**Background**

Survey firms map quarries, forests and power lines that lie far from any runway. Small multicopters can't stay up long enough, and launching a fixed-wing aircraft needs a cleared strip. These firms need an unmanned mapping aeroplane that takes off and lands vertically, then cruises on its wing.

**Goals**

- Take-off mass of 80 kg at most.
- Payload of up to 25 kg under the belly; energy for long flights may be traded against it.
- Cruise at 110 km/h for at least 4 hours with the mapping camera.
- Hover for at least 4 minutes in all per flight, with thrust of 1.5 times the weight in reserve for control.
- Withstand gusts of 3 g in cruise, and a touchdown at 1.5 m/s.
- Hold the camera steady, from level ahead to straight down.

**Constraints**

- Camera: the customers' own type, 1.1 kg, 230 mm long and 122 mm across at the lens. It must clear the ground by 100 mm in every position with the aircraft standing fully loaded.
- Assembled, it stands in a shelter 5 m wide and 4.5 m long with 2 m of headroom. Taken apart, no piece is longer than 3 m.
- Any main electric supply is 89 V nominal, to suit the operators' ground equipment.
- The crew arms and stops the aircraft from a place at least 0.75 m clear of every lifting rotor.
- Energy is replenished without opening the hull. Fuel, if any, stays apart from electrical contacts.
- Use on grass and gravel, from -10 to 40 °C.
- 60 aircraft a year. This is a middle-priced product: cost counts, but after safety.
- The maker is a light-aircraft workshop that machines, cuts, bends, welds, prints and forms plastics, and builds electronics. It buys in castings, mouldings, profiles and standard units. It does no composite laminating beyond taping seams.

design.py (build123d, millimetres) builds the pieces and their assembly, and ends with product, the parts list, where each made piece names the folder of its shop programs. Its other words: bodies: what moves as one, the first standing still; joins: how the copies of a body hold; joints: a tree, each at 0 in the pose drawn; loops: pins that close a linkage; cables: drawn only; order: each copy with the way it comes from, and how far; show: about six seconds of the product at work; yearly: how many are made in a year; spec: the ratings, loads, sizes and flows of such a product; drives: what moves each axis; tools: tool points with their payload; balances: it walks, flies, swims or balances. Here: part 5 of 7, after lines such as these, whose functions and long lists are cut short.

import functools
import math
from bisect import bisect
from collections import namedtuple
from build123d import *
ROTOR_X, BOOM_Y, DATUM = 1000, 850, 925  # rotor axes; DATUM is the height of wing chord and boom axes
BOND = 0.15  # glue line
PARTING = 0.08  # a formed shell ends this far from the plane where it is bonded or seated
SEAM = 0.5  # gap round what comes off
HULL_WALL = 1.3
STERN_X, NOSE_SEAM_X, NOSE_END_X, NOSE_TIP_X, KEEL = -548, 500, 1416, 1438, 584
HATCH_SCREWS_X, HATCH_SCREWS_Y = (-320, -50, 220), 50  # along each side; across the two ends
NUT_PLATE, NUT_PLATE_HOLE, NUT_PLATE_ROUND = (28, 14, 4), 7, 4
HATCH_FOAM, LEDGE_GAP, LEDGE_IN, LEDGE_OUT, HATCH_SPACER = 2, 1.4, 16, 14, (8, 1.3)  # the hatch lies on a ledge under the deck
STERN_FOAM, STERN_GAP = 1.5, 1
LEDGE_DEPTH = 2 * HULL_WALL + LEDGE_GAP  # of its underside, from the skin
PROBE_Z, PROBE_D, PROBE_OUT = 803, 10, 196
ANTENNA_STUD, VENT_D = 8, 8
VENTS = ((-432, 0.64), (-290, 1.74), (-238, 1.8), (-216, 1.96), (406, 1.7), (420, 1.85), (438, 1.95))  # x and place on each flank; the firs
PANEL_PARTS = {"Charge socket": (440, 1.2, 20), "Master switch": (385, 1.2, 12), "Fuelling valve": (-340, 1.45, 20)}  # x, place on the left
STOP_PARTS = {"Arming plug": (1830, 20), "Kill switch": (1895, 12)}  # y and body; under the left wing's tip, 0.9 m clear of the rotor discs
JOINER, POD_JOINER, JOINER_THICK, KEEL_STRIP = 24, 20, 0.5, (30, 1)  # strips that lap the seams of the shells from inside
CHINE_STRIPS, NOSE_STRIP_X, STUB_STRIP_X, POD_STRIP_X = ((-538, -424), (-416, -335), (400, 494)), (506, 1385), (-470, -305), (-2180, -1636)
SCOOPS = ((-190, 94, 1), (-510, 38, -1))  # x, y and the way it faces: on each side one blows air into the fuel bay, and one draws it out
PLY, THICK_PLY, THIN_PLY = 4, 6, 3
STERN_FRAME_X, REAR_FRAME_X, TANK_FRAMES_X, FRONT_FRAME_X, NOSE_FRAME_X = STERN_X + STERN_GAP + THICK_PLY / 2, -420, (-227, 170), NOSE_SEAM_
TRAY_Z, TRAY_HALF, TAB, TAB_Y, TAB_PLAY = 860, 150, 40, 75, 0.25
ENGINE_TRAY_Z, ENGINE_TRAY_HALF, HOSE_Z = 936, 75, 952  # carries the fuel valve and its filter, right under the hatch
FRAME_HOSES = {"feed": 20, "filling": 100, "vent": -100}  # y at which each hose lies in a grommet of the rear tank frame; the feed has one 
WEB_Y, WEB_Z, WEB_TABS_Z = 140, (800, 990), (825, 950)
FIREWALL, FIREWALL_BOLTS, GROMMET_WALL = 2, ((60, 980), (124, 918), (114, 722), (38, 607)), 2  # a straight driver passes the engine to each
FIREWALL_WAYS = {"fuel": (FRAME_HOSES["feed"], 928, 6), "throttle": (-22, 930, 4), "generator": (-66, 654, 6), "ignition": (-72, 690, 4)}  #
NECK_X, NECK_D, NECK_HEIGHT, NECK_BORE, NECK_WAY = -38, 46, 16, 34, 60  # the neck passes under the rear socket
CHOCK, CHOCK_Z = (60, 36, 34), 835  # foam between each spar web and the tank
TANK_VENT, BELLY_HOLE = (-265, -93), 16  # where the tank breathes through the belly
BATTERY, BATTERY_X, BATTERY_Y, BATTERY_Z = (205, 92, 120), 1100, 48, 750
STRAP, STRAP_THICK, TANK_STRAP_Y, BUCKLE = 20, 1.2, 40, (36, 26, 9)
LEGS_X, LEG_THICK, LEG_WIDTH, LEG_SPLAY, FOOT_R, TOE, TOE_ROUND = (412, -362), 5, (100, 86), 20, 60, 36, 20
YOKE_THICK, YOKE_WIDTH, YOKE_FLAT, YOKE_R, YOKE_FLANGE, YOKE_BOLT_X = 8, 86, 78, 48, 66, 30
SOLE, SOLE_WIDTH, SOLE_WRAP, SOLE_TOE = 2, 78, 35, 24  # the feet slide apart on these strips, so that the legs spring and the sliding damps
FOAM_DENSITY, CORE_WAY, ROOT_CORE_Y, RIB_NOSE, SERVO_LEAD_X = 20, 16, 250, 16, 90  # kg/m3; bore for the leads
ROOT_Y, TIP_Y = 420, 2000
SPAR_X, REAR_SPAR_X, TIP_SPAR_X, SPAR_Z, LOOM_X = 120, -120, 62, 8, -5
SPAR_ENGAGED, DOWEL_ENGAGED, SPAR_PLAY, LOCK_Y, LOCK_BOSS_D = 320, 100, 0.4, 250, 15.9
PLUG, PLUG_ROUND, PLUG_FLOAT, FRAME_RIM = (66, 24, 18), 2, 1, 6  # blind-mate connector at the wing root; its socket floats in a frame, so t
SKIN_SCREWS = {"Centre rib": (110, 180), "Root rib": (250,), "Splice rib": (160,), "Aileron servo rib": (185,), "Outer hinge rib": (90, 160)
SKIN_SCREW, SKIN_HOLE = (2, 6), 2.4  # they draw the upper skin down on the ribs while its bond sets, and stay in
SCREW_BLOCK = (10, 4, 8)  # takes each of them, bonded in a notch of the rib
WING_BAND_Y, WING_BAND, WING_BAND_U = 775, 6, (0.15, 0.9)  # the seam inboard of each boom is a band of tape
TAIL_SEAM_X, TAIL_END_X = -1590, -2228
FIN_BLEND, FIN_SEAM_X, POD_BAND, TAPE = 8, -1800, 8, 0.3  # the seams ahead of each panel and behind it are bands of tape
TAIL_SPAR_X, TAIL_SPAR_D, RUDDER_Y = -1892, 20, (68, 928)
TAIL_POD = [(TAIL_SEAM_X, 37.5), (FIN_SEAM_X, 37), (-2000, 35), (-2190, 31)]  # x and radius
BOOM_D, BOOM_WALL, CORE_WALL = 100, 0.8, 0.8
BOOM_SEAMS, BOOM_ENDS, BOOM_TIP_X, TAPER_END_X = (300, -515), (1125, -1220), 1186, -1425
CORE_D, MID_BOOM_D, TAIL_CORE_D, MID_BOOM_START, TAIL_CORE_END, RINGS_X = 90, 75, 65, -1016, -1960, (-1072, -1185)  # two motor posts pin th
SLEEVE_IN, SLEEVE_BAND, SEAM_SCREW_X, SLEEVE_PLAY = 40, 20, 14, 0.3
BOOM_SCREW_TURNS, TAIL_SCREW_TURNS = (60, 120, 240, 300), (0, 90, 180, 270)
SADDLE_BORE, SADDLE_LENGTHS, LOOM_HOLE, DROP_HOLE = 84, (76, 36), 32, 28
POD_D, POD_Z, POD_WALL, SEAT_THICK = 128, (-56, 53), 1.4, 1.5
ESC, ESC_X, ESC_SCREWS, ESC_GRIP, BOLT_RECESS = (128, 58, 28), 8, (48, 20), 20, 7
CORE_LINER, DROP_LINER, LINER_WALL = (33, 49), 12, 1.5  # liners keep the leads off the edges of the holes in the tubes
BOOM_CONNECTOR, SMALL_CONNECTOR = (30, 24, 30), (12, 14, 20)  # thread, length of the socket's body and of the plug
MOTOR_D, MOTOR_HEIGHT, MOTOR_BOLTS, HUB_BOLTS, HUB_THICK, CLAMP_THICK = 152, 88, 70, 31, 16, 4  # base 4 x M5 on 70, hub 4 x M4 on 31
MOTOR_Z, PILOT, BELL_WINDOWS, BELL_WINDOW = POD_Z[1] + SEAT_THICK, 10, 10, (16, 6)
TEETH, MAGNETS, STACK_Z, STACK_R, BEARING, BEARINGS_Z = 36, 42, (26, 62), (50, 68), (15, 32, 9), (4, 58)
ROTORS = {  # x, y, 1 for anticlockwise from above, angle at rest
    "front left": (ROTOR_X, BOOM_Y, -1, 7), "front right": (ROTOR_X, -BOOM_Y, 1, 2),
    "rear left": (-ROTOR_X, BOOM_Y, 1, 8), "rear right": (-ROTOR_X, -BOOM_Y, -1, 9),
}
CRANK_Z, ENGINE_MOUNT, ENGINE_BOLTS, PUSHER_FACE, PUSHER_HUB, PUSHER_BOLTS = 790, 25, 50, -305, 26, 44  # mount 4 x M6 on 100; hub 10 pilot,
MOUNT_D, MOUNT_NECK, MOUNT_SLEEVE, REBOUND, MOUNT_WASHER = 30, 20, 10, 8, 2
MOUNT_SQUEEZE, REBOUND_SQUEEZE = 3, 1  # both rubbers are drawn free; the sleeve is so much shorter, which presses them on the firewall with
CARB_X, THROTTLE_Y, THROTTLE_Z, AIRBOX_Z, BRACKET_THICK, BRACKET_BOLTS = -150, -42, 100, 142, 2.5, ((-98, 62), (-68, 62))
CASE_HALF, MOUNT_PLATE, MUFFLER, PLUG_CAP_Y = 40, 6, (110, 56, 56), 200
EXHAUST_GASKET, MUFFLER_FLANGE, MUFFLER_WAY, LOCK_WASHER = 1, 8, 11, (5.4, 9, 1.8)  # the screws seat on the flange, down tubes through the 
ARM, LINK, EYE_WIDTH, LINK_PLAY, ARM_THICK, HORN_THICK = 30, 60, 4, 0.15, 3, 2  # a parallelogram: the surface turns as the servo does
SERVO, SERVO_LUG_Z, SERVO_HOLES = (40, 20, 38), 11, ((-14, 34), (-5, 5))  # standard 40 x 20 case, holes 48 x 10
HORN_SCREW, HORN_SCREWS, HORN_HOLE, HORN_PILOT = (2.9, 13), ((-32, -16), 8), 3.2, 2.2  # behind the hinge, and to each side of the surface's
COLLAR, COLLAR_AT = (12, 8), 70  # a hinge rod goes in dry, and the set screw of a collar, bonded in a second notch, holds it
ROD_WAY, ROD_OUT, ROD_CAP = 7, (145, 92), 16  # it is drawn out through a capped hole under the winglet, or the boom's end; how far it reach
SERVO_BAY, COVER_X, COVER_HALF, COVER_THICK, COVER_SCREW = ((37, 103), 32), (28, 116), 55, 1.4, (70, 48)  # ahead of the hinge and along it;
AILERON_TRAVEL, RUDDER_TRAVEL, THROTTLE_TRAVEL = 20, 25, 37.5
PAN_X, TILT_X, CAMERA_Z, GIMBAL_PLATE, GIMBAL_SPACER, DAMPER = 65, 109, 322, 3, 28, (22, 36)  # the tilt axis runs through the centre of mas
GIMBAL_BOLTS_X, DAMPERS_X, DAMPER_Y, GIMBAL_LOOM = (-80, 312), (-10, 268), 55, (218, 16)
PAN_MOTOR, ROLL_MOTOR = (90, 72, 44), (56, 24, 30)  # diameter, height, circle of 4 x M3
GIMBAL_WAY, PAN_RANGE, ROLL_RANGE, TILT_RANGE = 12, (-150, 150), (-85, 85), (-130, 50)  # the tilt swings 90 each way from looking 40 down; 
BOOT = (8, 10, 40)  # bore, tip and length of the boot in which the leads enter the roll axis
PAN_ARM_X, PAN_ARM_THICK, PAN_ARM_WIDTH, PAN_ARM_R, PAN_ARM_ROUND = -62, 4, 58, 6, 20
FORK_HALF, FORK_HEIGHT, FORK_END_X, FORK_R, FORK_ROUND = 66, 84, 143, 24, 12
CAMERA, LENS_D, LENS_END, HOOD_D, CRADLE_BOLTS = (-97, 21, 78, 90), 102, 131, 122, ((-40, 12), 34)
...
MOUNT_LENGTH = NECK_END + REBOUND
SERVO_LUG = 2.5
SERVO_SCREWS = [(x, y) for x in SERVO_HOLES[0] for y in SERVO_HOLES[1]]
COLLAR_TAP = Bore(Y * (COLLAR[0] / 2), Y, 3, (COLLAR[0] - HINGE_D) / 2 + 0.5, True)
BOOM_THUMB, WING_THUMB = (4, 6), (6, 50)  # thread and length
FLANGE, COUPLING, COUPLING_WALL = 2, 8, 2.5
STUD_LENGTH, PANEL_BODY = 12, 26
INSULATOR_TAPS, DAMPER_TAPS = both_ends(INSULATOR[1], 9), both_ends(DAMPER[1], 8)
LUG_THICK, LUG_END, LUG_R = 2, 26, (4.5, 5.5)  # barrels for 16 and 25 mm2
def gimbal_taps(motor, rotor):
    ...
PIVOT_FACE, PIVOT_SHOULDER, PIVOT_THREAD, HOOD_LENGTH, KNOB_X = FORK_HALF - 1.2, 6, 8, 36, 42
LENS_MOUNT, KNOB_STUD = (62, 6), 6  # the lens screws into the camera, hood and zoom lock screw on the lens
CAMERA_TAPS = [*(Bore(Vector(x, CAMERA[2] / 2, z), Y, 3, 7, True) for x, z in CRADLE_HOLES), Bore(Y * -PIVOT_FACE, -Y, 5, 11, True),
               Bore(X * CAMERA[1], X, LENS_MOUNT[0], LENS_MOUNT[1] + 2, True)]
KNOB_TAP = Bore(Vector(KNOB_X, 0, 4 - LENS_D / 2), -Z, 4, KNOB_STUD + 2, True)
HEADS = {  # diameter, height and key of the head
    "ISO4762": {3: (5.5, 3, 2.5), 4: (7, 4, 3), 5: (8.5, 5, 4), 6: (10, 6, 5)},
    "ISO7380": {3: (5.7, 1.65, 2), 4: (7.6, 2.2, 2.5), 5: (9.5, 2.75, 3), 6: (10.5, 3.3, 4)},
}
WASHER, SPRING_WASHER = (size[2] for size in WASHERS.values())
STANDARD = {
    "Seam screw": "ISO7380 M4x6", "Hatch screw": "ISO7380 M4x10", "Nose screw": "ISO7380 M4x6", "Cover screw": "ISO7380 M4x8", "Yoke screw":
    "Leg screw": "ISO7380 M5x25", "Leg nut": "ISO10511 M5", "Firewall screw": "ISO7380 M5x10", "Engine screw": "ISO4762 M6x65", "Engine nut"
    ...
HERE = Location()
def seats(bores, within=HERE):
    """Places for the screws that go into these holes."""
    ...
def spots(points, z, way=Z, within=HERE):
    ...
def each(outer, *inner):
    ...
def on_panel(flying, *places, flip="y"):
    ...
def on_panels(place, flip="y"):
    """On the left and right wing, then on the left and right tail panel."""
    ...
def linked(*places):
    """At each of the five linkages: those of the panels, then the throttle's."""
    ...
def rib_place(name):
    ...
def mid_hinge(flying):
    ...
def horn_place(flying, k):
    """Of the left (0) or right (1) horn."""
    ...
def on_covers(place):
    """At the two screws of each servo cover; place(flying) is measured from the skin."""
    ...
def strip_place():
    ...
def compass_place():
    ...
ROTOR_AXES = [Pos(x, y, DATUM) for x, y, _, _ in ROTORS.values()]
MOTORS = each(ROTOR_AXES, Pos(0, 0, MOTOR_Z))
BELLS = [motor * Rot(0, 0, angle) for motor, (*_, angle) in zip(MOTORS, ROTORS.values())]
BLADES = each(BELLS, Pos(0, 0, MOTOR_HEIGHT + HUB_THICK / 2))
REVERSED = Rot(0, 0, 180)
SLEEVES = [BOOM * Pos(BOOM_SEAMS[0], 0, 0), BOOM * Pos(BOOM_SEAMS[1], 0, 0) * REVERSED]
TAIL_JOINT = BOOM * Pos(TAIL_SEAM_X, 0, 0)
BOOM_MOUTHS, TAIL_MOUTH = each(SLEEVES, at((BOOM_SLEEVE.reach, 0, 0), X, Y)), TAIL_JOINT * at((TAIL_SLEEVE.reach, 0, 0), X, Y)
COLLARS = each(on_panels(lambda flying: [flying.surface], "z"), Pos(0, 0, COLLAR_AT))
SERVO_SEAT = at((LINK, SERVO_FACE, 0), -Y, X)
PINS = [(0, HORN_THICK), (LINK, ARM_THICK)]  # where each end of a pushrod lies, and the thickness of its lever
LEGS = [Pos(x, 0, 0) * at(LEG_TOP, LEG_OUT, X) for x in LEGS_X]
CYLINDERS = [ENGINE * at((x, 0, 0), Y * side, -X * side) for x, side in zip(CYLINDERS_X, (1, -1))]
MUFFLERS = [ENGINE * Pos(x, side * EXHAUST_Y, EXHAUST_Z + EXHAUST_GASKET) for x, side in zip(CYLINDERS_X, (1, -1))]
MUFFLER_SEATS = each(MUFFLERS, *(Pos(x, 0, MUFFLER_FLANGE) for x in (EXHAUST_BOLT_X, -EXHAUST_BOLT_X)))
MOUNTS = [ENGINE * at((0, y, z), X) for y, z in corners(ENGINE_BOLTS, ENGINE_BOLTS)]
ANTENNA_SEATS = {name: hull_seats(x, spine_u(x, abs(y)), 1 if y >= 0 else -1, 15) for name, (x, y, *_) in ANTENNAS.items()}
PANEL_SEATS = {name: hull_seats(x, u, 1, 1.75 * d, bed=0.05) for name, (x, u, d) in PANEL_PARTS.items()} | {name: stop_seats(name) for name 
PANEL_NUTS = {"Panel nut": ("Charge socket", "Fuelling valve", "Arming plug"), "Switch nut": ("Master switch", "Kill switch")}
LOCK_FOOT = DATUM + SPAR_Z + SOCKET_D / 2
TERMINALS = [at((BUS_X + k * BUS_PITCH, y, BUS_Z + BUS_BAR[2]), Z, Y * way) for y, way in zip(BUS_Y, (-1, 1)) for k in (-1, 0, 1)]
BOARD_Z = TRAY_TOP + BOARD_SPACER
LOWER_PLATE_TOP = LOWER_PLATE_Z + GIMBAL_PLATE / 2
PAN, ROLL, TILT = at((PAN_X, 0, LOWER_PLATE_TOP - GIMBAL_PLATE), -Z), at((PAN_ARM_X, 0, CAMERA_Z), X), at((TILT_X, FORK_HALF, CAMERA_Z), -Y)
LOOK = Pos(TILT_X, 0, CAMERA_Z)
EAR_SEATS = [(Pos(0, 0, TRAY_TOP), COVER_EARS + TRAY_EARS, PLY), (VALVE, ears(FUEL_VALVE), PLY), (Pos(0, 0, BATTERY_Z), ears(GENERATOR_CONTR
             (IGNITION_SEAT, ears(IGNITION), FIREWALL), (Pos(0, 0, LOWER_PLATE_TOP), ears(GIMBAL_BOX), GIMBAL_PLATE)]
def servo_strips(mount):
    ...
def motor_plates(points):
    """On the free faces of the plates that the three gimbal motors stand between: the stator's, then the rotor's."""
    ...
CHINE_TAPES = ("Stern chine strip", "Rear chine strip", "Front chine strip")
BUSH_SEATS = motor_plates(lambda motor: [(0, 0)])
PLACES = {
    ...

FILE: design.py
    "Nut plate": [*sides([nut_plate_place(x, spine_u(x, y), X if x > HATCH_SCREWS_X[0] else -X, LEDGE_DEPTH) for x, y in HATCH_SIDE_SCREWS + HATCH_END_SCREWS]), *NOSE_NUT_SEATS,
                  *on_covers(lambda f: Pos(NUT_PLATE_HOLE, 0, -f.wall - BOND - NUT_PLATE[2] / 2))],
    "Hatch screw": seats(HATCH_HOLES), "Nose screw": sides(seats(NOSE_HOLES)),
    "Tank": [Pos(TANK_X, 0, TANK_Z)], "Tank strap": pair(Pos(TANK_X, TANK_STRAP_Y, TANK_Z)), "Tank stopper": [Pos(TANK_X + NECK_X, 0, TANK_TOP + NECK_HEIGHT)],
    "Tank chock": pair(at((TANK_X, WEB_Y - PLY / 2, CHOCK_Z), -Y)), "Vent scoop": sides([at((x, y, KEEL), Z, X * way) for x, y, way in SCOOPS]),
    "Frame grommet": [at((x + THICK_PLY / 2, y, HOSE_Z), -X) for x, y in (*((TANK_FRAMES_X[0], y) for y in FRAME_HOSES.values()), (REAR_FRAME_X, FRAME_HOSES["feed"]))],
    "Vent plug": each(seats(VENT_HOLES[0] + VENT_HOLES[1]) + sides(seats([BOOM_DRAIN], BOOM)), Pos(0, 0, PARTING)), "Pitot probe": [Pos(NOSE_TIP_X, 0, PROBE_Z)],
    # legs
    "Leg yoke": [Pos(x, 0, 0) for x in LEGS_X], "Leg": sides(LEGS, "x"), "Sole": sides(LEGS, "x"),
    "Yoke screw": [at((x + dx, y, KEEL - YOKE_THICK), -Z) for x, y in LEG_PADS for dx in (YOKE_BOLT_X, -YOKE_BOLT_X)],
    "Leg screw": sides([leg * Pos(x, s, LEG_THICK) for leg in LEGS for x, s in LEG_HOLES]),
    "Leg nut": sides([leg * at((x, s, -YOKE_THICK), -Z) for leg in LEGS for x, s in LEG_HOLES]),
    # wings
    "Left upper skin": [CHORD_PLANE], "Left lower skin": [CHORD_PLANE], "Right upper skin": [CHORD_PLANE], "Right lower skin": [CHORD_PLANE],
    "Left winglet": [Pos(0, TIP_Y, DATUM)], "Right winglet": [Pos(0, -TIP_Y, DATUM)],
    **{f"{side} {part} core": [CHORD_PLANE] for part in ("root", "inner", "outer") for side in ("Left", "Right")}, "Stub strip": sides([BOOM, BOOM * Rot(180, 0, 0)], "z"),
    **{name: on_panel(size.panel, rib_place(name), flip="z") for name, size in RIBS.items()},
    **{name: on_panel(WING, at((x, 0, SPAR_Z), Z, Y)) for name, x in (("Wing spar", SPAR_X), ("Rear spar", REAR_SPAR_X), ("Tip spar", TIP_SPAR_X))},
    **{name: on_panel(WING, at((LOOM_X, ROOT_Y - SEAM, SPAR_Z), -Y)) for name in ("Wing socket", "Socket frame")}, "Wing plug": on_panel(WING, at((LOOM_X, ROOT_Y, SPAR_Z), -Y)),
    "Skin screw": sides(each(seats(ROOT_SCREW_HOLES, CHORD_PLANE), Pos(0, 0, BOND)) + seats(WING_SCREW_HOLES, CHORD_PLANE)),
    "Screw block": on_panel(WING, *(rib_place(name) * spot * at(Y * -(rib_depth(name) + SCREW_BLOCK[2] / 2), Y) for name in SKIN_SCREWS for spot in screw_spots(name))),
    "Rod cap": sides(seats(WINGLET_HOLES[-1:], Pos(0, TIP_Y, DATUM))), "Wing band": pair(Pos(0, WING_BAND_Y, DATUM)), "Compass": [compass_place()],
    "Wing thumb screw": pair(Pos(SPAR_X, LOCK_Y, LOCK_FOOT + LOCK_BOSS_HEIGHT)),
    # tail
    "Left inner tail skin": [TAIL], "Left outer tail skin": [TAIL], "Right inner tail skin": pair(TAIL)[1:], "Right outer tail skin": pair(TAIL)[1:],
    "Tail top": [Pos(0, 0, TOP_Z)], "Tail core": pair(TAIL), "Tail sleeve": pair(TAIL_JOINT), "Tail spar": on_panel(FIN, at((TAIL_SPAR_X, 0, 0), Z, Y)),
    "Fin core": pair(TAIL, "z"), "Pod strip": pair(TAIL * Rot(180, 0, 0), "z"), "Strip antenna": [strip_place()], "Pod band": pair(BOOM * at((FIN_SEAM_X, 0, 0), X)),
    "Cap band": pair(BOOM * at((TAIL_POD[-1][0], 0, 0), X)), "Tail bar": pair(TAIL_MOUTH * Pos(0, 0, -PLY / 2)), "Tail socket": pair(TAIL_MOUTH), "Tail plug": pair(TAIL_MOUTH),
    # control surfaces
    **{name + part: on_panel(f, f.surface, flip="z") for name, f in (("Aileron", WING), ("Ruddervator", FIN)) for part in ("", " filler")},
    "Hinge collar": COLLARS, "Collar screw": each(COLLARS, *seats([COLLAR_TAP])),
    **{name: on_panel(f, at(mid_hinge(f), Z, f.along)) for name, f in (("Aileron rod", WING), ("Ruddervator rod", FIN))},
    **{name: on_panel(f, at(mid_hinge(f) - Z * f.height + f.ahead * (f.web_face + THIN_PLY / 2), f.ahead, f.along), flip="z") for name, f in (("Wing web", WING), ("Tail web", FIN))},
    "Wing cover": on_panel(WING, WING.cover), "Tail cover": on_panel(FIN, FIN.cover), "Cover screw": on_covers(lambda f: Pos(0, 0, COVER_GAP + COVER_THICK)),
    "Aileron horn": [horn_place(WING, 0)], "Right aileron horn": [horn_place(WING, 1)], "Tail horn": [horn_place(FIN, 0)], "Right tail horn": [horn_place(FIN, 1)],
    "Horn screw": [p for f in (WING, FIN) for p in sides(seats(HORN_HOLES, horn_place(f, 0)))],
    "Hinge bush": [*on_panels(lambda f: [at(f.hinge(f.ends[0]), f.along), at(f.hinge(f.ends[1]), -f.along)]), at((TILT_X, -FORK_HALF, CAMERA_Z), Y)],
    "Middle bush": on_panels(lambda f: [at(mid_hinge(f) + f.along * (way * PLY / 2), f.along * way) for way in (1, -1)]),
    "Servo": linked(SERVO_SEAT), "Servo arm": linked(SERVO_SEAT * Rot(0, 0, 90)),
    "Servo screw": linked(*spots(SERVO_SCREWS, SERVO_LUG - SERVO_LUG_Z, Z, SERVO_SEAT)),
    "Servo strip": linked(*servo_strips(PLY))[:-2] + each([THROTTLE], *servo_strips(BRACKET_THICK)),
    "Pushrod": linked(at((0, 0, ARM), Y)), "Link ball": linked(*(at((x, 0, ARM), Y) for x, _ in PINS)),
    "Link screw": linked(*(at((x, -ARM_FACE, ARM), -Y) for x, _ in PINS)), "Link nut": linked(*(at((x, ARM_FACE + thick, ARM), Y) for x, thick in PINS)),
    # booms
    "Front boom": pair(BOOM), "Rear boom": pair(BOOM), "Boom core": pair(BOOM), "Mid boom": pair(BOOM), "Boom sleeve": sides(SLEEVES),
    "Main saddle": pair(BOOM * Pos(SPAR_X, 0, 0)), "Rear saddle": pair(BOOM * Pos(REAR_SPAR_X, 0, 0)),
    "Boom ring": sides([BOOM * Pos(x, 0, 0) * REVERSED for x in RINGS_X]),
    "Boom nose": pair(BOOM * Pos(BOOM_ENDS[0], 0, 0)), "Boom taper": pair(BOOM * Pos(BOOM_ENDS[1], 0, 0)),
    "Seam screw": sides([*seats([b for way in (-1, 1) for seam, out in zip(BOOM_SEAMS, (1, -1)) for b in seam_holes(seam, way * out, BOOM_D / 2, BOOM_SCREW_TURNS)], BOOM),
                         *seats([b for way in (-1, 1) for b in seam_holes(TAIL_SEAM_X, way, MID_BOOM_D / 2, TAIL_SCREW_TURNS)], BOOM)]),
    "Boom thumb screw": sides(each(SLEEVES, Pos(SEAM_SCREW_X, 0, BOOM_D / 2))),
    "Boom bar": sides(each(BOOM_MOUTHS, Pos(0, 0, -PLY / 2))), "Boom socket": sides(BOOM_MOUTHS), "Boom plug": sides(BOOM_MOUTHS),
    "Core liner": sides([BOOM * at((LOOM_X, way * CORE_LINER[0], SPAR_Z), Y * way) for way in (1, -1)]),
    "Drop liner": each(ROTOR_AXES, at((0, 0, MOTOR_Z - DROP_LINER)), at((0, 0, POD_Z[0] + DROP_LINER), -Z)),
    # lift drives
    "Motor pod": ROTOR_AXES, "Motor seat": each(MOTORS, Pos(0, 0, -SEAT_THICK / 2)),
    "Lift stator": MOTORS, "Lift winding": MOTORS, "Lift bearing": each(MOTORS, *(Pos(0, 0, z) for z in BEARINGS_Z)), "Lift bell": BELLS,
    "Anticlockwise rotor": [p for p, size in zip(BLADES, ROTORS.values()) if size[2] > 0], "Clockwise rotor": [p for p, size in zip(BLADES, ROTORS.values()) if size[2] < 0],
    "Rotor clamp": each(BLADES, Pos(0, 0, (HUB_THICK + CLAMP_THICK) / 2)), "Rotor screw": each(BLADES, *spots(HUB_HOLES, HUB_THICK / 2 + CLAMP_THICK)),
    "Motor post": each(ROTOR_AXES, *(at((x, y, 0), X, Z) for x, y in MOTOR_HOLES)), "Motor screw": each(ROTOR_AXES, *spots(MOTOR_HOLES, MOTOR_POST.start - WASHER, -Z)),
    "Washer": each(ROTOR_AXES, *spots(MOTOR_HOLES, MOTOR_POST.start, -Z)) + [at((STERN_X + STERN_GAP, y, z), -X) for y, z in STERN_BOLTS],
    "Speed controller": each(ROTOR_AXES, Pos(0, 0, POD_Z[0])), "Insert": each(ROTOR_AXES, *spots(corners(*ESC_SCREWS), POD_Z[0], -Z)),
    "Controller screw": each(ROTOR_AXES, *spots(corners(*ESC_SCREWS), POD_Z[0] - ESC_GRIP, -Z)),
    # engine
    "Crankcase": [ENGINE], "Cylinder": CYLINDERS, "Crankshaft": [PUSHER], "Air box": [ENGINE * Pos(CARB_X, 0, AIRBOX_Z)],
    "Throttle lever": [THROTTLE * at((0, ARM_FACE, 0), Y, Z)], "Throttle bracket": [ENGINE * at((0, BRACKET_FACE - BRACKET_THICK / 2, 0), -Y)],
    "Bracket screw": [ENGINE * at((x, BRACKET_FACE - BRACKET_THICK, z), -Y) for x, z in BRACKET_BOLTS],
    "Exhaust gasket": each(MUFFLERS, Pos(0, 0, -EXHAUST_GASKET / 2)), "Muffler": MUFFLERS, "Lock washer": MUFFLER_SEATS, "Muffler screw": each(MUFFLER_SEATS, Pos(0, 0, LOCK_WASHER[2])),
    "Pusher": [PUSHER * Pos(0, 0, PUSHER_HUB / 2) * Rot(180, 0, 0)], "Pusher clamp": [PUSHER * Pos(0, 0, PUSHER_HUB + CLAMP_THICK / 2)],
    "Pusher screw": spots(PUSHER_HOLES, PUSHER_HUB + CLAMP_THICK, Z, PUSHER),
    "Engine mount": MOUNTS, "Rebound rubber": MOUNTS, "Mount sleeve": MOUNTS, "Mount washer": each(MOUNTS, Pos(0, 0, MOUNT_LENGTH)),
    "Engine screw": each(MOUNTS, Pos(0, 0, MOUNT_LENGTH + MOUNT_WASHER)), "Engine nut": each(MOUNTS, at((0, 0, -MOUNT_PLATE), -Z)),
    "Tee nut": [at((STERN_FRAME_X + THICK_PLY / 2, y, z), X) for y, z in STERN_BOLTS], "Firewall screw": [at((STERN_X - FIREWALL, y, z), -X) for y, z in STERN_BOLTS],
    **{name: [at((STERN_X, y, z), -X) for y, z, d in FIREWALL_WAYS.values() if d == size] for name, size in (("Large grommet", 6), ("Small grommet", 4))},
    "Belly grommet": spots((GIMBAL_LOOM, TANK_VENT), KEEL + HULL_WALL, -Z),
    # electrics
    **{name: pair(Pos(BATTERY_X, BATTERY_Y, BATTERY_Z)) for name in ("Battery", "Battery strap")}, "Backup battery": pair(Pos(*BACKUP_AT, BATTERY_Z)),
    **{name: [Pos(x, y, TRAY_TOP)] for name, (x, y, *_) in UNITS.items()}, "Bus cover": [Pos(BUS_X, BUS_MIDDLE, TRAY_TOP)],
    "Fuel valve": [VALVE], "Generator controller": [Pos(*GENERATOR_CONTROLLER[:2], BATTERY_Z)], "Ignition": [IGNITION_SEAT],
    "Unit screw": [p for seat, places, _ in EAR_SEATS for p in spots(places, EAR_THICK, Z, seat)],
    "Unit nut": [p for seat, places, thick in EAR_SEATS for p in spots(places, -thick, -Z, seat)],
    "Power board": [Pos(*BOARD_AT, BOARD_Z)], "Board spacer": spots(FRONT_BOARD_HOLES, TRAY_TOP),
    "Board screw": spots(FRONT_BOARD_HOLES, BOARD_Z + BOARD[2]), "Board nut": spots(FRONT_BOARD_HOLES, TRAY_Z, -Z),
    "Insulator": spots(INSULATORS, TRAY_TOP), "Insulator screw": spots(INSULATORS, TRAY_Z, -Z) + spots(INSULATORS, BUS_Z + BUS_BAR[2]),
    "Bus bar": [Pos(BUS_X, y, BUS_Z + BUS_BAR[2] / 2) for y in BUS_Y], "Cable lug": TERMINALS[:2] + TERMINALS[3:5], "Main lug": TERMINALS[2::3],
    "Spring washer": each(TERMINALS, Pos(0, 0, LUG_THICK)), "Terminal screw": each(TERMINALS, Pos(0, 0, LUG_THICK + SPRING_WASHER)),
    **{name: places[:1] for name, places in (ANTENNA_SEATS | PANEL_SEATS).items()},
    "Antenna nut": [places[1] for places in ANTENNA_SEATS.values()], **{nut: [PANEL_SEATS[name][1] for name in names] for nut, names in PANEL_NUTS.items()},
    # gimbal
    "Upper gimbal plate": [Pos(0, 0, UPPER_PLATE_Z)], "Lower gimbal plate": [Pos(0, 0, LOWER_PLATE_Z)],
    "Gimbal spacer": spots(GIMBAL_PADS, KEEL - GIMBAL_SPACER), "Gimbal screw": spots(GIMBAL_PADS, KEEL - GIMBAL_SPACER - GIMBAL_PLATE, -Z),
    "Damper": spots(DAMPERS, LOWER_PLATE_TOP), "Damper screw": spots(DAMPERS, LOWER_PLATE_TOP - GIMBAL_PLATE, -Z) + spots(DAMPERS, KEEL - GIMBAL_SPACER),
    "Gimbal controller": [Pos(*GIMBAL_BOX[:2], LOWER_PLATE_TOP)],
    "Pan stator": [PAN], "Pan rotor": [PAN], "Gimbal stator": [ROLL, TILT], "Gimbal rotor": [ROLL, TILT],
    "Pan arm": [HERE], "Camera fork": [Pos(0, 0, CAMERA_Z)], "Camera cradle": [at((TILT_X, CRADLE_Y - GIMBAL_PLATE / 2, CAMERA_Z), -Y)],
    "Gimbal motor screw": motor_plates(lambda motor: circle(motor[2], 4)), "Cable bush": BUSH_SEATS[:1] + BUSH_SEATS[3:], "Long cable bush": BUSH_SEATS[1:2], "Cable boot": BUSH_SEATS[2:3],
    "Camera": [LOOK], "Lens": [LOOK], "Lens hood": [LOOK], "Zoom lock": seats([KNOB_TAP], LOOK),
    "Camera screw": [LOOK * at((x, CRADLE_Y, z), Y) for x, z in CRADLE_HOLES], "Pivot screw": [LOOK * at(Y * -PIVOT_FACE, -Y)],
}


def placed(name, piece):
    return [place * piece for place in PLACES[name]]


# ================================================================ what each piece is
WHITE, BLACK = "white paint", "black paint"
AL, HARD_AL, SOFT_AL = "aluminium 6061-T6", "aluminium 7075-T6", "aluminium 5052-H32"
MADE = [  # material, finish, pieces
    ("ASA", WHITE, ["Deck", "Left belly", "Right belly", "Hatch", "Left nose", "Right nose", "Aileron", "Ruddervator", "Boom taper",
                    *(f"{side} {skin} skin" for side in ("Left", "Right") for skin in ("upper", "lower", "inner tail", "outer tail"))]),
    ("ASA", "white plastic", ["Hatch ledge", "Keel strip"]),
    ("PA6", WHITE, ["Left winglet", "Right winglet", "Tail top"]),
    ("PA12", WHITE, ["Nose tip", "Motor pod", "Boom nose", "Wing cover", "Tail cover"]),
    ("PA12", "white plastic", ["Bus cover", "Aileron filler", "Ruddervator filler"]),
    ("PA12", BLACK, ["Vent scoop"]),
    ("rubber NBR", "black rubber", ["Cable seal", "Left root seal", "Right root seal"]),
    ("HDPE", "white plastic", ["Tank"]),
    ("foam", "black rubber", ["Nose gasket", "Stern gasket"]),  # closed-cell silicone sponge
    ("plywood", "plywood", ["Stern frame", "Rear frame", "Rear tank frame", "Front tank frame", "Front frame", "Nose frame", "Spar web", "Avionics tray", "Engine tray",
                            "Tank floor", "Battery tray", "Nose beam", "Battery stop", "Engine bearer", "Boom bar", "Tail bar", "Wing web", "Tail web", *RIBS]),
    (AL, WHITE, ["Front boom", "Rear boom", "Mid boom"]),
    (AL, "aluminium", ["Longeron", "Leg pad", "Gimbal pad", "Rear socket", "Lock boss", "Nut plate", "Screw block", "Servo strip", "Boom core", "Tail core", "Boom sleeve", "Tail sleeve",
                       "Main saddle", "Rear saddle", "Boom ring", "Aileron rod", "Ruddervator rod", "Motor seat", "Motor post"]),
    (AL, BLACK, ["Firewall", "Throttle bracket", "Rotor clamp", "Pusher clamp", "Upper gimbal plate", "Lower gimbal plate", "Camera cradle"]),
    (HARD_AL, "aluminium", ["Wing spar", "Rear spar", "Spar socket"]),
    (HARD_AL, WHITE, ["Leg", "Leg yoke"]),
    (SOFT_AL, BLACK, ["Pan arm", "Camera fork"]),
    (SOFT_AL, "aluminium", ["Fuel barrier"]),
    (SOFT_AL, "red paint", ["Aileron horn", "Right aileron horn", "Tail horn", "Right tail horn"]),
    ("copper", "copper", ["Bus bar"]),
    ("FR4", "green plastic", ["Power board"]),
]
PITCHES = {2: 0.4, 3: 0.5, 4: 0.7, 5: 0.8, 6: 1, 8: 1.25, 12: 1, 20: 1.5, 30: 1.5, LENS_MOUNT[0]: 1, LENS_D: 1}


def female(bores):
    return [{"male": False, "d": b.d, "pitch": PITCHES[b.d], "from": list(b.mouth), "to": list(b.mouth - b.out * b.depth)} for b in bores]


def male(d, start, end, axis=Z):
    return [{"male": True, "d": d, "pitch": PITCHES[d], "from": list(axis * start), "to": list(axis * end)}]


def bought(name, material, finish, grams, threads=()):
    return {"bought": name, "material": material, "finish": finish, "grams": grams, **({"threads": threads} if threads else {})}


def core(part, litres):
    return bought(f"rigid core for the {part}, EPS {FOAM_DENSITY} kg/m3, cut to its sections, its ends sealed", "expanded polystyrene", "white plastic", round(litres * FOAM_DENSITY))


def tape(ends, width=JOINER):
    length = ends[1] - ends[0]
    return bought(f"glass-fibre seam tape {width} x {JOINER_THICK} x {length}, laid in epoxy", "glass fibre", "#cfd6c0 plastic", round(length * width * JOINER_THICK * 0.0017, 1))


def carbon_tube(size):
    length = size.end - size.start
    return bought(f"roll-wrapped carbon tube {size.d} x {size.d - 2 * size.wall}, {length:.0f} long", "carbon fibre", "#1c1d20 plastic", round(math.pi * (size.d - size.wall) * size.wall * length * 0.00155))


def connector(name, size, contacts, grams):
    """The socket and the plug of a round connector."""
    d, pitch = size[0], PITCHES[size[0]]
    return {f"{name} socket": bought(f"keyed round socket M{d} x {pitch}, {contacts}", "PBT-GF30", DARK, grams, male(d, FLANGE + COUPLING, FLANGE)),
            f"{name} plug": bought(f"keyed round plug M{d} x {pitch}, {contacts}", "PBT-GF30", DARK, grams, female(tapped([(0, 0)], FLANGE + 1, -1, d, COUPLING - 1)))}


WING_CONTACTS = "contacts 2 x 200 A 250 V, 10 x 10 A and 1 coaxial"

WING_SOCKET = f"blind-mate socket that floats {PLUG_FLOAT} mm each way in its frame, {WING_CONTACTS}"
LIFT_MOTOR = "outer-rotor brushless motor 150 mm, 89 V, 52 rpm/V, 8 kW, 18 N m peak"
PETROL_ENGINE = "twin-cylinder two-stroke engine 150 cc, 10 kW, with carburettor and 28 V 500 W starter-generator"
SERVO_NAME = "sealed brushless servo 40 x 20, CAN, 28 V 2 A, 5 N m, steel gears 300:1, with arm"
BALL_LINK = "pushrod M3, 60 long, with two ball links"
PAN_NAME, GIMBAL_NAME = (f"hollow-shaft gimbal motor {d} mm, 12 V, {torque} N m peak, with magnetic encoder" for d, torque in ((PAN_MOTOR[0], 1.2), (ROLL_MOTOR[0], 0.6)))
CAMERA_NAME = "mapping camera 61 MP, 12 V 8 W, with zoom lens"
DARK = "black plastic"
BOUGHT = {
    "Lift stator": bought(LIFT_MOTOR, AL, BLACK, 820, female(STATOR_TAPS)),
    "Lift winding": bought(LIFT_MOTOR, "copper", "copper", 380),
    "Lift bearing": bought(LIFT_MOTOR, "bearing steel 100Cr6", "steel", 30),
    "Lift bell": bought(LIFT_MOTOR, AL, BLACK, 490, female(BELL_TAPS)),
    "Anticlockwise rotor": bought("carbon propeller 40 x 17 in, anticlockwise", "carbon fibre", "#1c1d20 plastic", 240),
    "Clockwise rotor": bought("carbon propeller 40 x 17 in, clockwise", "carbon fibre", "#1c1d20 plastic", 240),
    "Speed controller": bought("sealed brushless speed controller 130 V 120 A, for 24 to 28 cells, CAN", AL, BLACK, 290),
    "Crankcase": bought(PETROL_ENGINE, AL, BLACK, 2100, female(ENGINE_TAPS)),
    "Cylinder": bought(PETROL_ENGINE, AL, "dark grey paint", 620, female(CYLINDER_TAPS)),
    "Crankshaft": bought(PETROL_ENGINE, "alloy steel 42CrMo4", "blackened steel", 780, female(HUB_TAPS)),
    "Throttle lever": bought(PETROL_ENGINE, "stainless steel 304", "steel", 15),
    "Air box": bought(PETROL_ENGINE, "PA6-GF30", DARK, 160),
    "Muffler": bought("muffler for a 75 cc two-stroke cylinder", AL, BLACK, 210),
    "Exhaust gasket": bought("exhaust gasket for a 75 cc two-stroke cylinder, graphite on steel", "graphite", "dark grey paint", 2),
    "Lock washer": bought("wedge-lock washer pair M5", "stainless steel 316", "steel", 0.6),
    "Pusher": bought("three-blade wooden propeller 28 x 14 in", "beech", "#6b3518 paint", 400),
    "Engine mount": bought(f"silicone mount {MOUNT_D} x {ENGINE_MOUNT + MOUNT_SQUEEZE}, bore {MOUNT_SLEEVE}, with a neck {MOUNT_NECK} x {NECK_END - ENGINE_MOUNT}, 50 Shore A", "silicone", "black rubber", 23),
    "Rebound rubber": bought(f"silicone ring {MOUNT_D} x {MOUNT_SLEEVE} x {REBOUND + REBOUND_SQUEEZE}, 50 Shore A", "silicone", "black rubber", 7),
    "Mount sleeve": bought(f"spacer {MOUNT_SLEEVE} x 6.3 x {MOUNT_LENGTH}", "stainless steel 304", "steel", 17),
    "Mount washer": bought(f"snubbing washer {MOUNT_D} x 6.4 x {MOUNT_WASHER}", "stainless steel 304", "steel", 11),
    "Servo": bought(SERVO_NAME, AL, BLACK, 78),
    "Servo arm": bought(SERVO_NAME, AL, "red paint", 6),
    "Pushrod": bought(BALL_LINK, "stainless steel 304", "steel", 6),
    "Link ball": bought(BALL_LINK, "brass C360", "brass", 0.6),
    "Hinge bush": bought("flanged plain bush 6 x 8 x 5", "acetal (POM)", DARK, 0.3),
    "Middle bush": bought("flanged plain bush 6 x 8 x 3", "acetal (POM)", DARK, 0.2),
    "Horn screw": {"bought": "TAPPING %gx%d" % HORN_SCREW, "finish": "zinc steel"},
    "Hinge collar": bought("shaft collar 6 x %g x %g, tapped M3" % COLLAR, AL, "aluminium", 1.8, female([COLLAR_TAP])),
    "Sole": bought(f"self-adhesive slide strip, UHMW-PE with an etched back, {SOLE_WIDTH} x 65 x {SOLE}", "UHMW-PE", "white plastic", 9.5),
    "Tip spar": carbon_tube(TIP_SPAR), "Tail spar": carbon_tube(TAIL_SPAR),
    **{f"{side} {part} core": core(f"{side.lower()} {part} wing", litres) for part, litres in (("root", 5.1), ("inner", 9.6), ("outer", 17.6)) for side in ("Left", "Right")},
    "Fin core": core("tail panel", 4.1),
    **{name: tape(ends) for name, ends in zip(CHINE_TAPES, CHINE_STRIPS)},
    "Upper nose strip": tape(NOSE_STRIP_X), "Lower nose strip": tape(NOSE_STRIP_X), "Stub strip": tape(STUB_STRIP_X), "Pod strip": tape(POD_STRIP_X, POD_JOINER),
    "Boom thumb screw": bought("knurled thumb screw M%d x %d with a locking patch" % BOOM_THUMB, AL, BLACK, 11, male(BOOM_THUMB[0], 0, -BOOM_THUMB[1])),
    "Wing thumb screw": bought("knurled thumb screw M%d x %d with a locking patch" % WING_THUMB, "stainless steel 304", BLACK, 41, male(WING_THUMB[0], 0, -WING_THUMB[1])),
    "Tee nut": bought("pronged tee nut M5", "mild steel S235", "zinc steel", 2, female(tapped([(0, 0)], 1.2, 1, 5, THICK_PLY + 0.7))),
    "Wing socket": bought(WING_SOCKET, "PBT-GF30", DARK, 45),
    "Socket frame": bought(WING_SOCKET, "PBT-GF30", DARK, 20),
    "Wing plug": bought(f"blind-mate plug with two guide pins, {WING_CONTACTS}", "PBT-GF30", DARK, 50),
    **connector("Boom", BOOM_CONNECTOR, "contacts 2 x 120 A 250 V, 4 x 10 A and 1 coaxial", 35),
    **connector("Tail", SMALL_CONNECTOR, "contacts 4 x 4 A and 1 coaxial", 6),
    **connector("Nose", SMALL_CONNECTOR, "2 air ways and 1 coaxial contact", 6),
    "Core liner": bought(f"cable liner {LOOM_HOLE} x {CORE_LINER[1] - CORE_LINER[0]}", "PA6", DARK, 2.6),
    "Drop liner": bought(f"cable liner {DROP_HOLE} x {DROP_LINER}", "PA6", DARK, 1.7),
    "Pitot probe": bought("pitot-static probe 10 mm", AL, "aluminium", 30),
    "Link antenna": bought("stub antenna 900 MHz with a moulded-on lead, 1.5 m", "ABS", DARK, 35, male(8, 0, -STUD_LENGTH)),
    "Heading antenna": bought("helical satellite antenna, small, with a moulded-on lead, 1.2 m", "ABS", DARK, 10, male(8, 0, -STUD_LENGTH)),
    "GNSS antenna": bought("multi-band satellite antenna", "ABS", DARK, 35, male(8, 0, -STUD_LENGTH)),
    "Video antenna": bought("stub antenna 2.4 GHz", "ABS", DARK, 20, male(8, 0, -STUD_LENGTH)),
    "Strip antenna": bought("self-adhesive dipole antenna 433 MHz", "ABS", "dark grey plastic", 25),
    "Compass": bought("sealed three-axis compass 5 V 0.1 W, CAN, self-adhesive", "PC", "white plastic", 12),
    "Vent plug": bought(f"push-in vent {VENT_D}, open, with an insect mesh", "silicone", "black rubber", 0.3),
    "Arming plug": bought("panel socket M20 with a two-pole locking arming plug and two terminals that pass a pair on, 30 V 2 A", "PA6", "red plastic", 25, male(20, 0, -PANEL_BODY)),
    "Kill switch": bought("three-pole latching stop switch M12, two contacts open and one closes when pressed, 30 V 2 A", "stainless steel 304", "red plastic", 15, male(12, 0, -PANEL_BODY)),
    "Master switch": bought("two-pole locking switch M12, 30 V 20 A", "stainless steel 304", DARK, 22, male(12, 0, -PANEL_BODY)),
    "Charge socket": bought("shrouded charge socket M20 with a cap, fused, 4 x 15 A 125 V and 7 x 3 A", "PA6", DARK, 25, male(20, 0, -PANEL_BODY)),
    "Fuelling valve": bought("dry-break fuelling valve M20 for petrol, with a cap", AL, BLACK, 25, male(20, 0, -PANEL_BODY)),
    "Battery": bought("lithium battery 12S 44.4 V 17 Ah, 15 C and 25 C for 10 s, with protection, balancer, thermistor and charge port", "PVC", "dark grey plastic", 4400),
    "Backup battery": bought("lithium battery 6S 22.2 V 1.3 Ah 45 C, with protection and thermistor, on hook-and-loop tape", "PVC", "blue plastic", 210),
    "Battery strap": {**bought("polyester strap 20 mm with a cam buckle, 1.5 kN, 0.9 m", "fabric", "black fabric", 30), "flexible": True},
    "Tank strap": {**bought("polyester strap 20 mm with a cam buckle, 1.5 kN, 1.6 m", "fabric", "black fabric", 41), "flexible": True},
    "Tank chock": bought("self-adhesive block of closed-cell NBR foam %d x %d x %d" % CHOCK, "foam", "black rubber", 8),
    "Tank stopper": bought("expanding tank stopper 34 mm with nipples for feed, filling and vent, and a level probe 5 V", "rubber NBR", "black rubber", 50),
    "Flight controller": bought("flight controller 5 V 3 W with three inertial units, barometer, airspeed sensor, two satellite receivers and a 15 A servo rail", AL, "dark grey paint", 140),
    "Data radio": bought("data and video radio 12 V 10 W", AL, "grey paint", 110),
    "Main fuse": bought("fuse 400 A 125 V in its holder, with terminal covers", "PBT-GF30", DARK, 80),
    "Contactor": bought("sealed contactor 200 V 500 A with precharge and terminal covers, coil 12 to 36 V 4 W", "PBT-GF30", DARK, 430),
    "Drive relay": bought("sealed three-pole relay 30 V 20 A a pole, coil 18 to 32 V 2 W", "PBT-GF30", DARK, 85),
    "Ignition": bought("sealed twin-spark ignition unit 7.4 V 8 W, with screened plug leads", AL, "aluminium", 160),
    "Generator controller": bought("starter-generator controller 28 V 500 W, fused, with two 6S chargers", AL, BLACK, 260),
    "Fuel valve": bought("encapsulated solenoid fuel valve 28 V 3 W, normally shut, with filter", AL, "aluminium", 90),
    "Gimbal controller": bought("three-axis gimbal controller 12 V 3 A", AL, BLACK, 110),
    "Insulator": bought("stand-off insulator 16 x 20, M4", "PBT-GF30", "red plastic", 7, female(INSULATOR_TAPS)),
    "Damper": bought("rubber damper 22 x 36, M4 at both ends", "silicone", "#5a1712 rubber", 14, female(DAMPER_TAPS)),
    "Cable lug": bought("crimp lug 16 mm2, M5", "copper", "tin", 9),
    "Main lug": bought("crimp lug 25 mm2, M5", "copper", "tin", 12),
    "Large grommet": bought("grommet 6 x 10 x 2", "silicone", "black rubber", 0.6),
    "Small grommet": bought("grommet 4 x 8 x 2", "silicone", "black rubber", 0.4),
    "Frame grommet": bought(f"grommet 6 x 10 x {THICK_PLY}", "silicone", "black rubber", 0.8),
    "Belly grommet": bought(f"grommet 6 x {BELLY_HOLE} x {HULL_WALL}", "silicone", "black rubber", 1.5),
    "Skin screw": {"bought": "ISO7045 M%dx%d" % SKIN_SCREW, "finish": "blackened steel"},
    "Rod cap": bought(f"self-adhesive disc {ROD_CAP + 6} x {TAPE}", "PVC", "white plastic", 0.2),
    "Pod band": {**bought(f"self-adhesive tape {POD_BAND} x {TAPE}, 0.24 m", "PVC", "white plastic", 0.8), "flexible": True},
    "Cap band": {**bought(f"self-adhesive tape {POD_BAND // 2} x {TAPE}, 0.2 m", "PVC", "white plastic", 0.3), "flexible": True},
    "Wing band": {**bought(f"self-adhesive tape {WING_BAND} x {TAPE}, 0.45 m", "PVC", "white plastic", 1.1), "flexible": True},
    "Ledge tape": bought(f"acrylic foam bonding tape {LEDGE_OUT} x 1.3, 2 m", "foam", "grey rubber", 25),
    "Hatch seal": bought(f"self-adhesive foam seal 15 x {HATCH_FOAM}, 2.1 m", "foam", "black rubber", 16),
    "Hatch spacer": bought("spacer %g x 4.3 x %g" % HATCH_SPACER, "PA6", DARK, 0.1),
    "Cable bush": bought(f"cable bush {GIMBAL_WAY} x {GIMBAL_PLATE}", "PA6", DARK, 0.2),
    "Long cable bush": bought(f"cable bush {GIMBAL_WAY} x {PAN_ARM_THICK}", "PA6", DARK, 0.2),
    "Cable boot": bought(f"strain-relief boot {GIMBAL_WAY} x {BOOT[2]}", "TPE", "black rubber", 3),
    "Board spacer": bought(f"spacer 6 x 3.2 x {BOARD_SPACER}", "PA6", "white plastic", 0.2),
    "Gimbal spacer": bought(f"spacer 12 x 4.3 x {GIMBAL_SPACER}", AL, BLACK, 7),
    "Pan stator": bought(PAN_NAME, AL, BLACK, 260, female(gimbal_taps(PAN_MOTOR, 0))),
    "Pan rotor": bought(PAN_NAME, AL, BLACK, 170, female(gimbal_taps(PAN_MOTOR, 1))),
    "Gimbal stator": bought(GIMBAL_NAME, AL, BLACK, 95, female(gimbal_taps(ROLL_MOTOR, 0))),
    "Gimbal rotor": bought(GIMBAL_NAME, AL, BLACK, 65, female(gimbal_taps(ROLL_MOTOR, 1))),
    "Camera": bought(CAMERA_NAME, AL, BLACK, 700, female(CAMERA_TAPS)),
    "Lens": bought(CAMERA_NAME, "PC", DARK, 300, male(LENS_MOUNT[0], CAMERA[1], CAMERA[1] - LENS_MOUNT[1], X) + male(LENS_D, LENS_END - HOOD_LENGTH, LENS_END - 12, X) + female([KNOB_TAP])),
    "Lens hood": bought(CAMERA_NAME, AL, "aluminium", 50, female([Bore(X * (LENS_END - HOOD_LENGTH), -X, LENS_D, HOOD_LENGTH)])),
    "Zoom lock": bought(CAMERA_NAME, AL, "red paint", 8, male(4, 0, -KNOB_STUD)),
    "Pivot screw": bought("shoulder screw 6 x 6, M5", "stainless steel 304", "blackened steel", 5, male(5, 0, -PIVOT_THREAD)),
    # A screw without a lock nut, lock washer or spring washer goes in with medium threadlocker, which is not listed as a join
    **{name: {"bought": size, **({"finish": "blackened steel"} if size[:7] in HEADS else {})} for name, size in STANDARD.items()},
}

# ================================================================ copies, bodies and joins
SIDES = ("left", "right")
LINKAGES = ("left aileron", "right aileron", "left ruddervator", "right ruddervator", "throttle")
TRAVELS = (AILERON_TRAVEL, AILERON_TRAVEL, RUDDER_TRAVEL, RUDDER_TRAVEL, THROTTLE_TRAVEL)
WING_RIBS, TAIL_RIBS = ([name for name, size in RIBS.items() if size.panel is flying and name != "Centre rib"] for flying in (WING, FIN))
MID_FRAMES = ["Stern frame", "Rear frame", "Rear tank frame", "Front tank frame", "Front frame"]


def every(*names):
    return [f"{name}-{k + 1}" for name in names for k in range(len(PLACES[name]))]


def share(k, parts, *names):
    """The copies of these pieces that belong to the k-th of several like groups."""
    return [copy for name in names for size in [len(PLACES[name]) // parts] for copy in every(name)[k * size:(k + 1) * size]]


def one(name, k=0):
    return every(name)[k]


def plane_of(copy):
    name, number = copy.rsplit("-", 1)
    return Plane(PLACES[name][int(number) - 1])


def blade(k):
    hands = [size[2] for size in ROTORS.values()]
    return one("Anticlockwise rotor" if hands[k] > 0 else "Clockwise rotor", hands[:k].count(hands[k]))


def flap(k):
    """Surface, hinge rod, horn, web and servo cover of the k-th linkage."""
    names = ("Aileron", "Aileron rod", "Wing web", "Wing cover") if k < 2 else ("Ruddervator", "Ruddervator rod", "Tail web", "Tail cover")
    surface, rod, web, cover = (one(name, k % 2) for name in names)
    return [surface, rod, one(("Aileron horn", "Right aileron horn", "Tail horn", "Right tail horn")[k]), web, cover]


def filler_of(k):
    return one("Aileron filler" if k < 2 else "Ruddervator filler", k % 2)


def skins(k):
    """The two skins of the k-th panel; the servo arm comes out of the first."""
    return [one(f"{SIDES[k % 2].capitalize()} {face} skin") for face in (("lower", "upper") if k < 2 else ("inner tail", "outer tail"))]


def hinged_core_of(k):
    return one(f"{SIDES[k].capitalize()} outer core") if k < 2 else one("Fin core", k - 2)


def seam_tapes(k):
    return share(k % 2, 2, "Stub strip" if k < 2 else "Pod strip")


def nut_of(part):
    return next(one(nut, names.index(part)) for nut, names in PANEL_NUTS.items() if part in names)


def pin(k, end):
    return [one(name, 2 * k + end) for name in ("Link ball", "Link screw", "Link nut")]


def bushes(k):
    """From the inner end of the k-th surface outward."""
    inner, outer = every("Hinge bush")[2 * k:2 * k + 2]
    return [inner, *share(k, 4, "Middle bush"), outer]


def hull_vents(k):
    return every("Vent plug")[k * len(VENTS):(k + 1) * len(VENTS)]


def boom_drain(k):
    return one("Vent plug", 2 * len(VENTS) + k)


def ear_fixings(*seats_):
    """The screws and the nuts of these rows of EAR_SEATS."""
    rows = [k for k, (_, places, _) in enumerate(EAR_SEATS) for _ in places]
    return [[copy for copy, k in zip(every(name), rows) if k in seats_] for name in ("Unit screw", "Unit nut")]


HATCH_NUTS, NOSE_NUTS, COVER_NUTS = (every("Nut plate")[a:b] for a, b in ((0, 10), (10, 18), (18, 26)))
MOTOR_WASHERS, STERN_WASHERS = every("Washer")[:16], every("Washer")[16:]
CABLE_BUSHES = [one("Cable bush"), *every("Long cable bush", "Cable boot"), *every("Cable bush")[1:]]
GIMBAL_SCREWS = [[*share(k, 6, "Gimbal motor screw"), bush] for k, bush in enumerate(CABLE_BUSHES)]
BODIES = {
    "airframe": [],
    **{f"{name} rotor": [blade(k), *share(k, 4, "Lift bell", "Rotor clamp", "Rotor screw")] for k, name in enumerate(ROTORS)},
    "pusher": every("Crankshaft", "Pusher", "Pusher clamp", "Pusher screw"),
    **{name: [*([*flap(k)[:3], filler_of(k), *share(k, 4, "Hinge collar", "Collar screw", "Horn screw")] if k < 4 else every("Throttle lever")), *pin(k, 0)] for k, name in enumerate(LINKAGES)},
    **{f"{name} arm": [one("Servo arm", k), *pin(k, 1)] for k, name in enumerate(LINKAGES)},
    **{f"{name} rod": [one("Pushrod", k)] for k, name in enumerate(LINKAGES)},
    "pan": [*every("Pan rotor", "Pan arm"), one("Gimbal stator"), *GIMBAL_SCREWS[1], *GIMBAL_SCREWS[2]],
    "roll": [one("Gimbal rotor"), one("Camera fork"), one("Gimbal stator", 1), one("Hinge bush", -1), *GIMBAL_SCREWS[3], *GIMBAL_SCREWS[4]],
    "camera": [one("Gimbal rotor", 1), *every("Camera cradle", "Camera", "Lens", "Lens hood", "Zoom lock", "Camera screw", "Pivot screw"), *GIMBAL_SCREWS[5]],
}


def join(how, first, second):
    return [[a, b, how] for a in first for b in second]


def glue(first, second):
    return join("glue", first, second)


def fuselage_joins():
    belly = every("Left belly", "Right belly")
    joins = [
        *glue(every(*MID_FRAMES), every("Longeron", "Deck") + belly), *glue(every("Tank floor"), every("Longeron")),
        *glue(every("Spar web"), every("Rear tank frame", "Front tank frame", "Spar socket", "Rear socket")),
        *glue(every("Avionics tray"), every("Front tank frame", "Front frame")), *glue(every("Engine tray"), every("Rear tank frame", "Rear frame")),
        *glue(every("Nose beam"), every("Front tank frame", "Front frame", "Nose frame", "Battery tray")), *glue(every("Battery tray"), every("Backup battery")),
        *glue(every("Deck"), belly), *glue(belly[:1], belly[1:]), *glue(every("Centre rib"), every("Deck", "Spar socket", "Rear socket")),
        *glue(every("Lock boss"), every("Spar socket", "Deck")), *glue(every("Ledge tape"), every("Deck")), *glue(every("Hatch ledge"), every("Ledge tape", "Hatch seal", "Hatch spacer") + HATCH_NUTS),
        *glue(NOSE_NUTS + every("Nose gasket"), every("Front frame")), *glue(every("Stern gasket"), every("Stern frame")),
        *glue(every("Left nose", "Nose tip"), every("Right nose")), *glue(every("Nose tip"), every("Left nose", "Pitot probe")),
        *glue(every("Link antenna", "GNSS antenna"), every("Deck")), *glue(every("Heading antenna"), every("Hatch")), *glue(every("Video antenna"), every("Right nose")),  # bedded in sealant
        *glue(every(*PANEL_PARTS), belly[:1]), *glue(every(*STOP_PARTS), every("Left lower skin")),  # bedded in sealant
        *glue(every("Keel strip"), belly), *glue(every("Upper nose strip", "Lower nose strip"), every("Left nose", "Right nose")), *glue(every("Nose socket"), every("Front frame")),
        *glue(every("Fuel barrier"), every("Front tank frame", "Cable seal")), *glue(every("Engine bearer"), every("Firewall")), *glue(every("Compass"), every("Right lower skin")),
        *join("press", every("Frame grommet")[:-1], every("Rear tank frame")), *join("press", every("Frame grommet")[-1:], every("Rear frame")),
        *glue(every("Battery stop"), every("Nose beam", "Battery tray")),
        *([sole, leg, "glue"] for sole, leg in zip(every("Sole"), every("Leg"))),
        *glue(every("Strip antenna"), every("Right outer tail skin")), *join("press", every("Tee nut"), every("Stern frame")),
        *join("press", every("Tank stopper"), every("Tank")), *join("tie", every("Tank strap"), every("Tank")), *glue(every("Tank strap"), every("Tank floor")),
        *join("press", [one("Hinge bush", -1)], every("Camera fork")), *join("press", every("Large grommet", "Small grommet"), every("Firewall")),
        *join("press", every("Engine mount"), every("Firewall")), *(j for k in range(4) for j in join("press", [one("Mount sleeve", k)], share(k, 4, "Engine mount", "Rebound rubber"))),
        *([bush, plate_, "glue"] for bush, plate_ in zip(CABLE_BUSHES, every("Lower gimbal plate", "Pan arm", "Pan arm", "Camera fork", "Camera fork", "Camera cradle"))),
    ]
    for k in range(2):
        plates = NOSE_NUTS[4 * k:4 * k + 4]
        joins += [[block, one(name, k), "glue"] for block, name in zip(share(k, 2, "Screw block"), (name for name, spots_ in SKIN_SCREWS.items() for _ in spots_))]
        joins += [*glue([one("Longeron", k)], [belly[k], *every("Leg pad")[k::2], *every("Gimbal pad")[k::2]]), *glue([one("Socket frame", k), belly[k]], [one("Centre rib", k)]),
                  *glue([one("Tank chock", k)], [one("Spar web", k)]), *glue(share(k, 2, "Vent scoop"), [belly[k]]), [boom_drain(k), one("Rear boom", k), "press"],
                  *glue(share(k, 2, *CHINE_TAPES), [one("Deck"), belly[k]]),
                  *glue(every(f"{SIDES[k].capitalize()} root core"), [*every("Deck", "Spar socket", "Rear socket", "Front tank frame", f"{SIDES[k].capitalize()} root seal"), belly[k], one("Centre rib", k)]),
                  *glue(plates[:2], every("Deck")), *glue(plates[2:], [belly[k]]),
                  *join("press", hull_vents(k)[:1], every("Deck")), *join("press", [*hull_vents(k)[1:], one("Belly grommet", k)], [belly[k]]),
                  [one("Battery strap", k), one("Battery", k), "tie"], [one("Battery strap", k), one("Battery tray"), "glue"]]
    return joins


def panel_joins(k):
    """Of a wing (0, 1) or a tail panel (2, 3)."""
    own, (surface, _, horn_, web, _) = functools.partial(share, k % 2, 2), flap(k)
    ribs = WING_RIBS if k < 2 else TAIL_RIBS
    spars = {"Wing spar": MAIN, "Rear spar": REAR, "Tip spar": OUTER, "Tail spar": FIN_SPAR}
    inner, middle, outer = own(*(r for r in ribs if RIBS[r].kind in ("hinge", "servo")))
    joins = [*glue(skins(k)[:1], [skins(k)[1], *COVER_NUTS[2 * k:2 * k + 2]]), *glue([*own(*ribs), web, hinged_core_of(k), *seam_tapes(k)], skins(k)),
             *glue([surface], [one("Hinge collar", k), horn_, filler_of(k)]), *glue([hinged_core_of(k)], [web, *own(*(r for r in ribs if not RIBS[r].square), "Tip spar" if k < 2 else "Tail spar")]),
             *(j for spar, size in spars.items() for j in glue(own(spar), own(*(r for r in ribs if size in RIBS[r].passes)))),
             *([bush, rib_, "press"] for bush, rib_ in zip(bushes(k), (inner, middle, middle, outer)))]
    if k >= 2:
        return joins + [*glue(own("Tail core"), own("Tail sleeve", "Tail spar")), *glue(own("Tail sleeve"), skins(k)), *glue(every("Tail top"), own("Tail spar", "Tail top rib")),
                        *glue(own("Tail bar"), own("Tail sleeve", "Tail socket")), *glue(own("Pod band", "Cap band"), skins(k))]
    return joins + [
        *glue(own("Boom core"), own("Boom sleeve", "Main saddle", "Rear saddle", "Wing spar", "Rear spar")), *glue(own("Boom sleeve"), skins(k)),
        *glue(own("Main saddle"), own("Wing spar")), *glue(own("Rear saddle"), own("Rear spar")), *glue(own("Wing plug"), own("Root rib")), *glue(own("Wing band"), skins(k)[1:]),
        *glue(every(f"{SIDES[k].capitalize()} winglet"), own("Tip spar", "Tip rib", "Rod cap")),
        *glue(own("Front boom"), [*own("Boom nose"), one("Motor pod", k)]), *glue(own("Rear boom"), [*own("Boom ring", "Boom taper"), one("Motor pod", 2 + k)]),
        *glue(own("Mid boom"), own("Boom ring", "Boom taper") + share(2 + k, 4, "Motor post")[1:3]), *glue(own("Core liner"), own("Boom core")),
        *glue(every(f"{SIDES[k].capitalize()} inner core"), skins(k) + own("Root rib", "Boom rib", "Wing spar", "Rear spar")), *glue([hinged_core_of(k)], own("Wing spar")),
        *(j for n in (2 * k, 2 * k + 1) for j in glue([one("Boom bar", n)], share(n, 4, "Boom sleeve", "Boom socket"))),
    ]


JOINS = [*fuselage_joins(), *(j for k in range(4) for j in panel_joins(k)), *(j for k in range(4) for j in join("press", share(k, 4, "Insert"), [one("Motor pod", k)])),  # set with heat
         *(j for k in range(4) for j in glue(share(k, 4, "Motor post", "Drop liner"), [one("Motor pod", k), every("Front boom", "Rear boom")[k]]))]


# ================================================================ joints and drives
def listed(vector):
    return [round(v, 5) + 0.0 for v in Vector(vector)]


def hinge(name, on, moves, plane, limits=None):
    return {"name": name, "type": "hinge", "on": on, "moves": moves, "at": listed(plane.origin), "axis": listed(plane.z_dir), **({"range": list(limits)} if limits else {})}


def drive(joint, by, rated, peak, speed):
    return {"joint": joint, "by": by, "rated": rated, "peak": peak, "speed": speed, "brake": False}
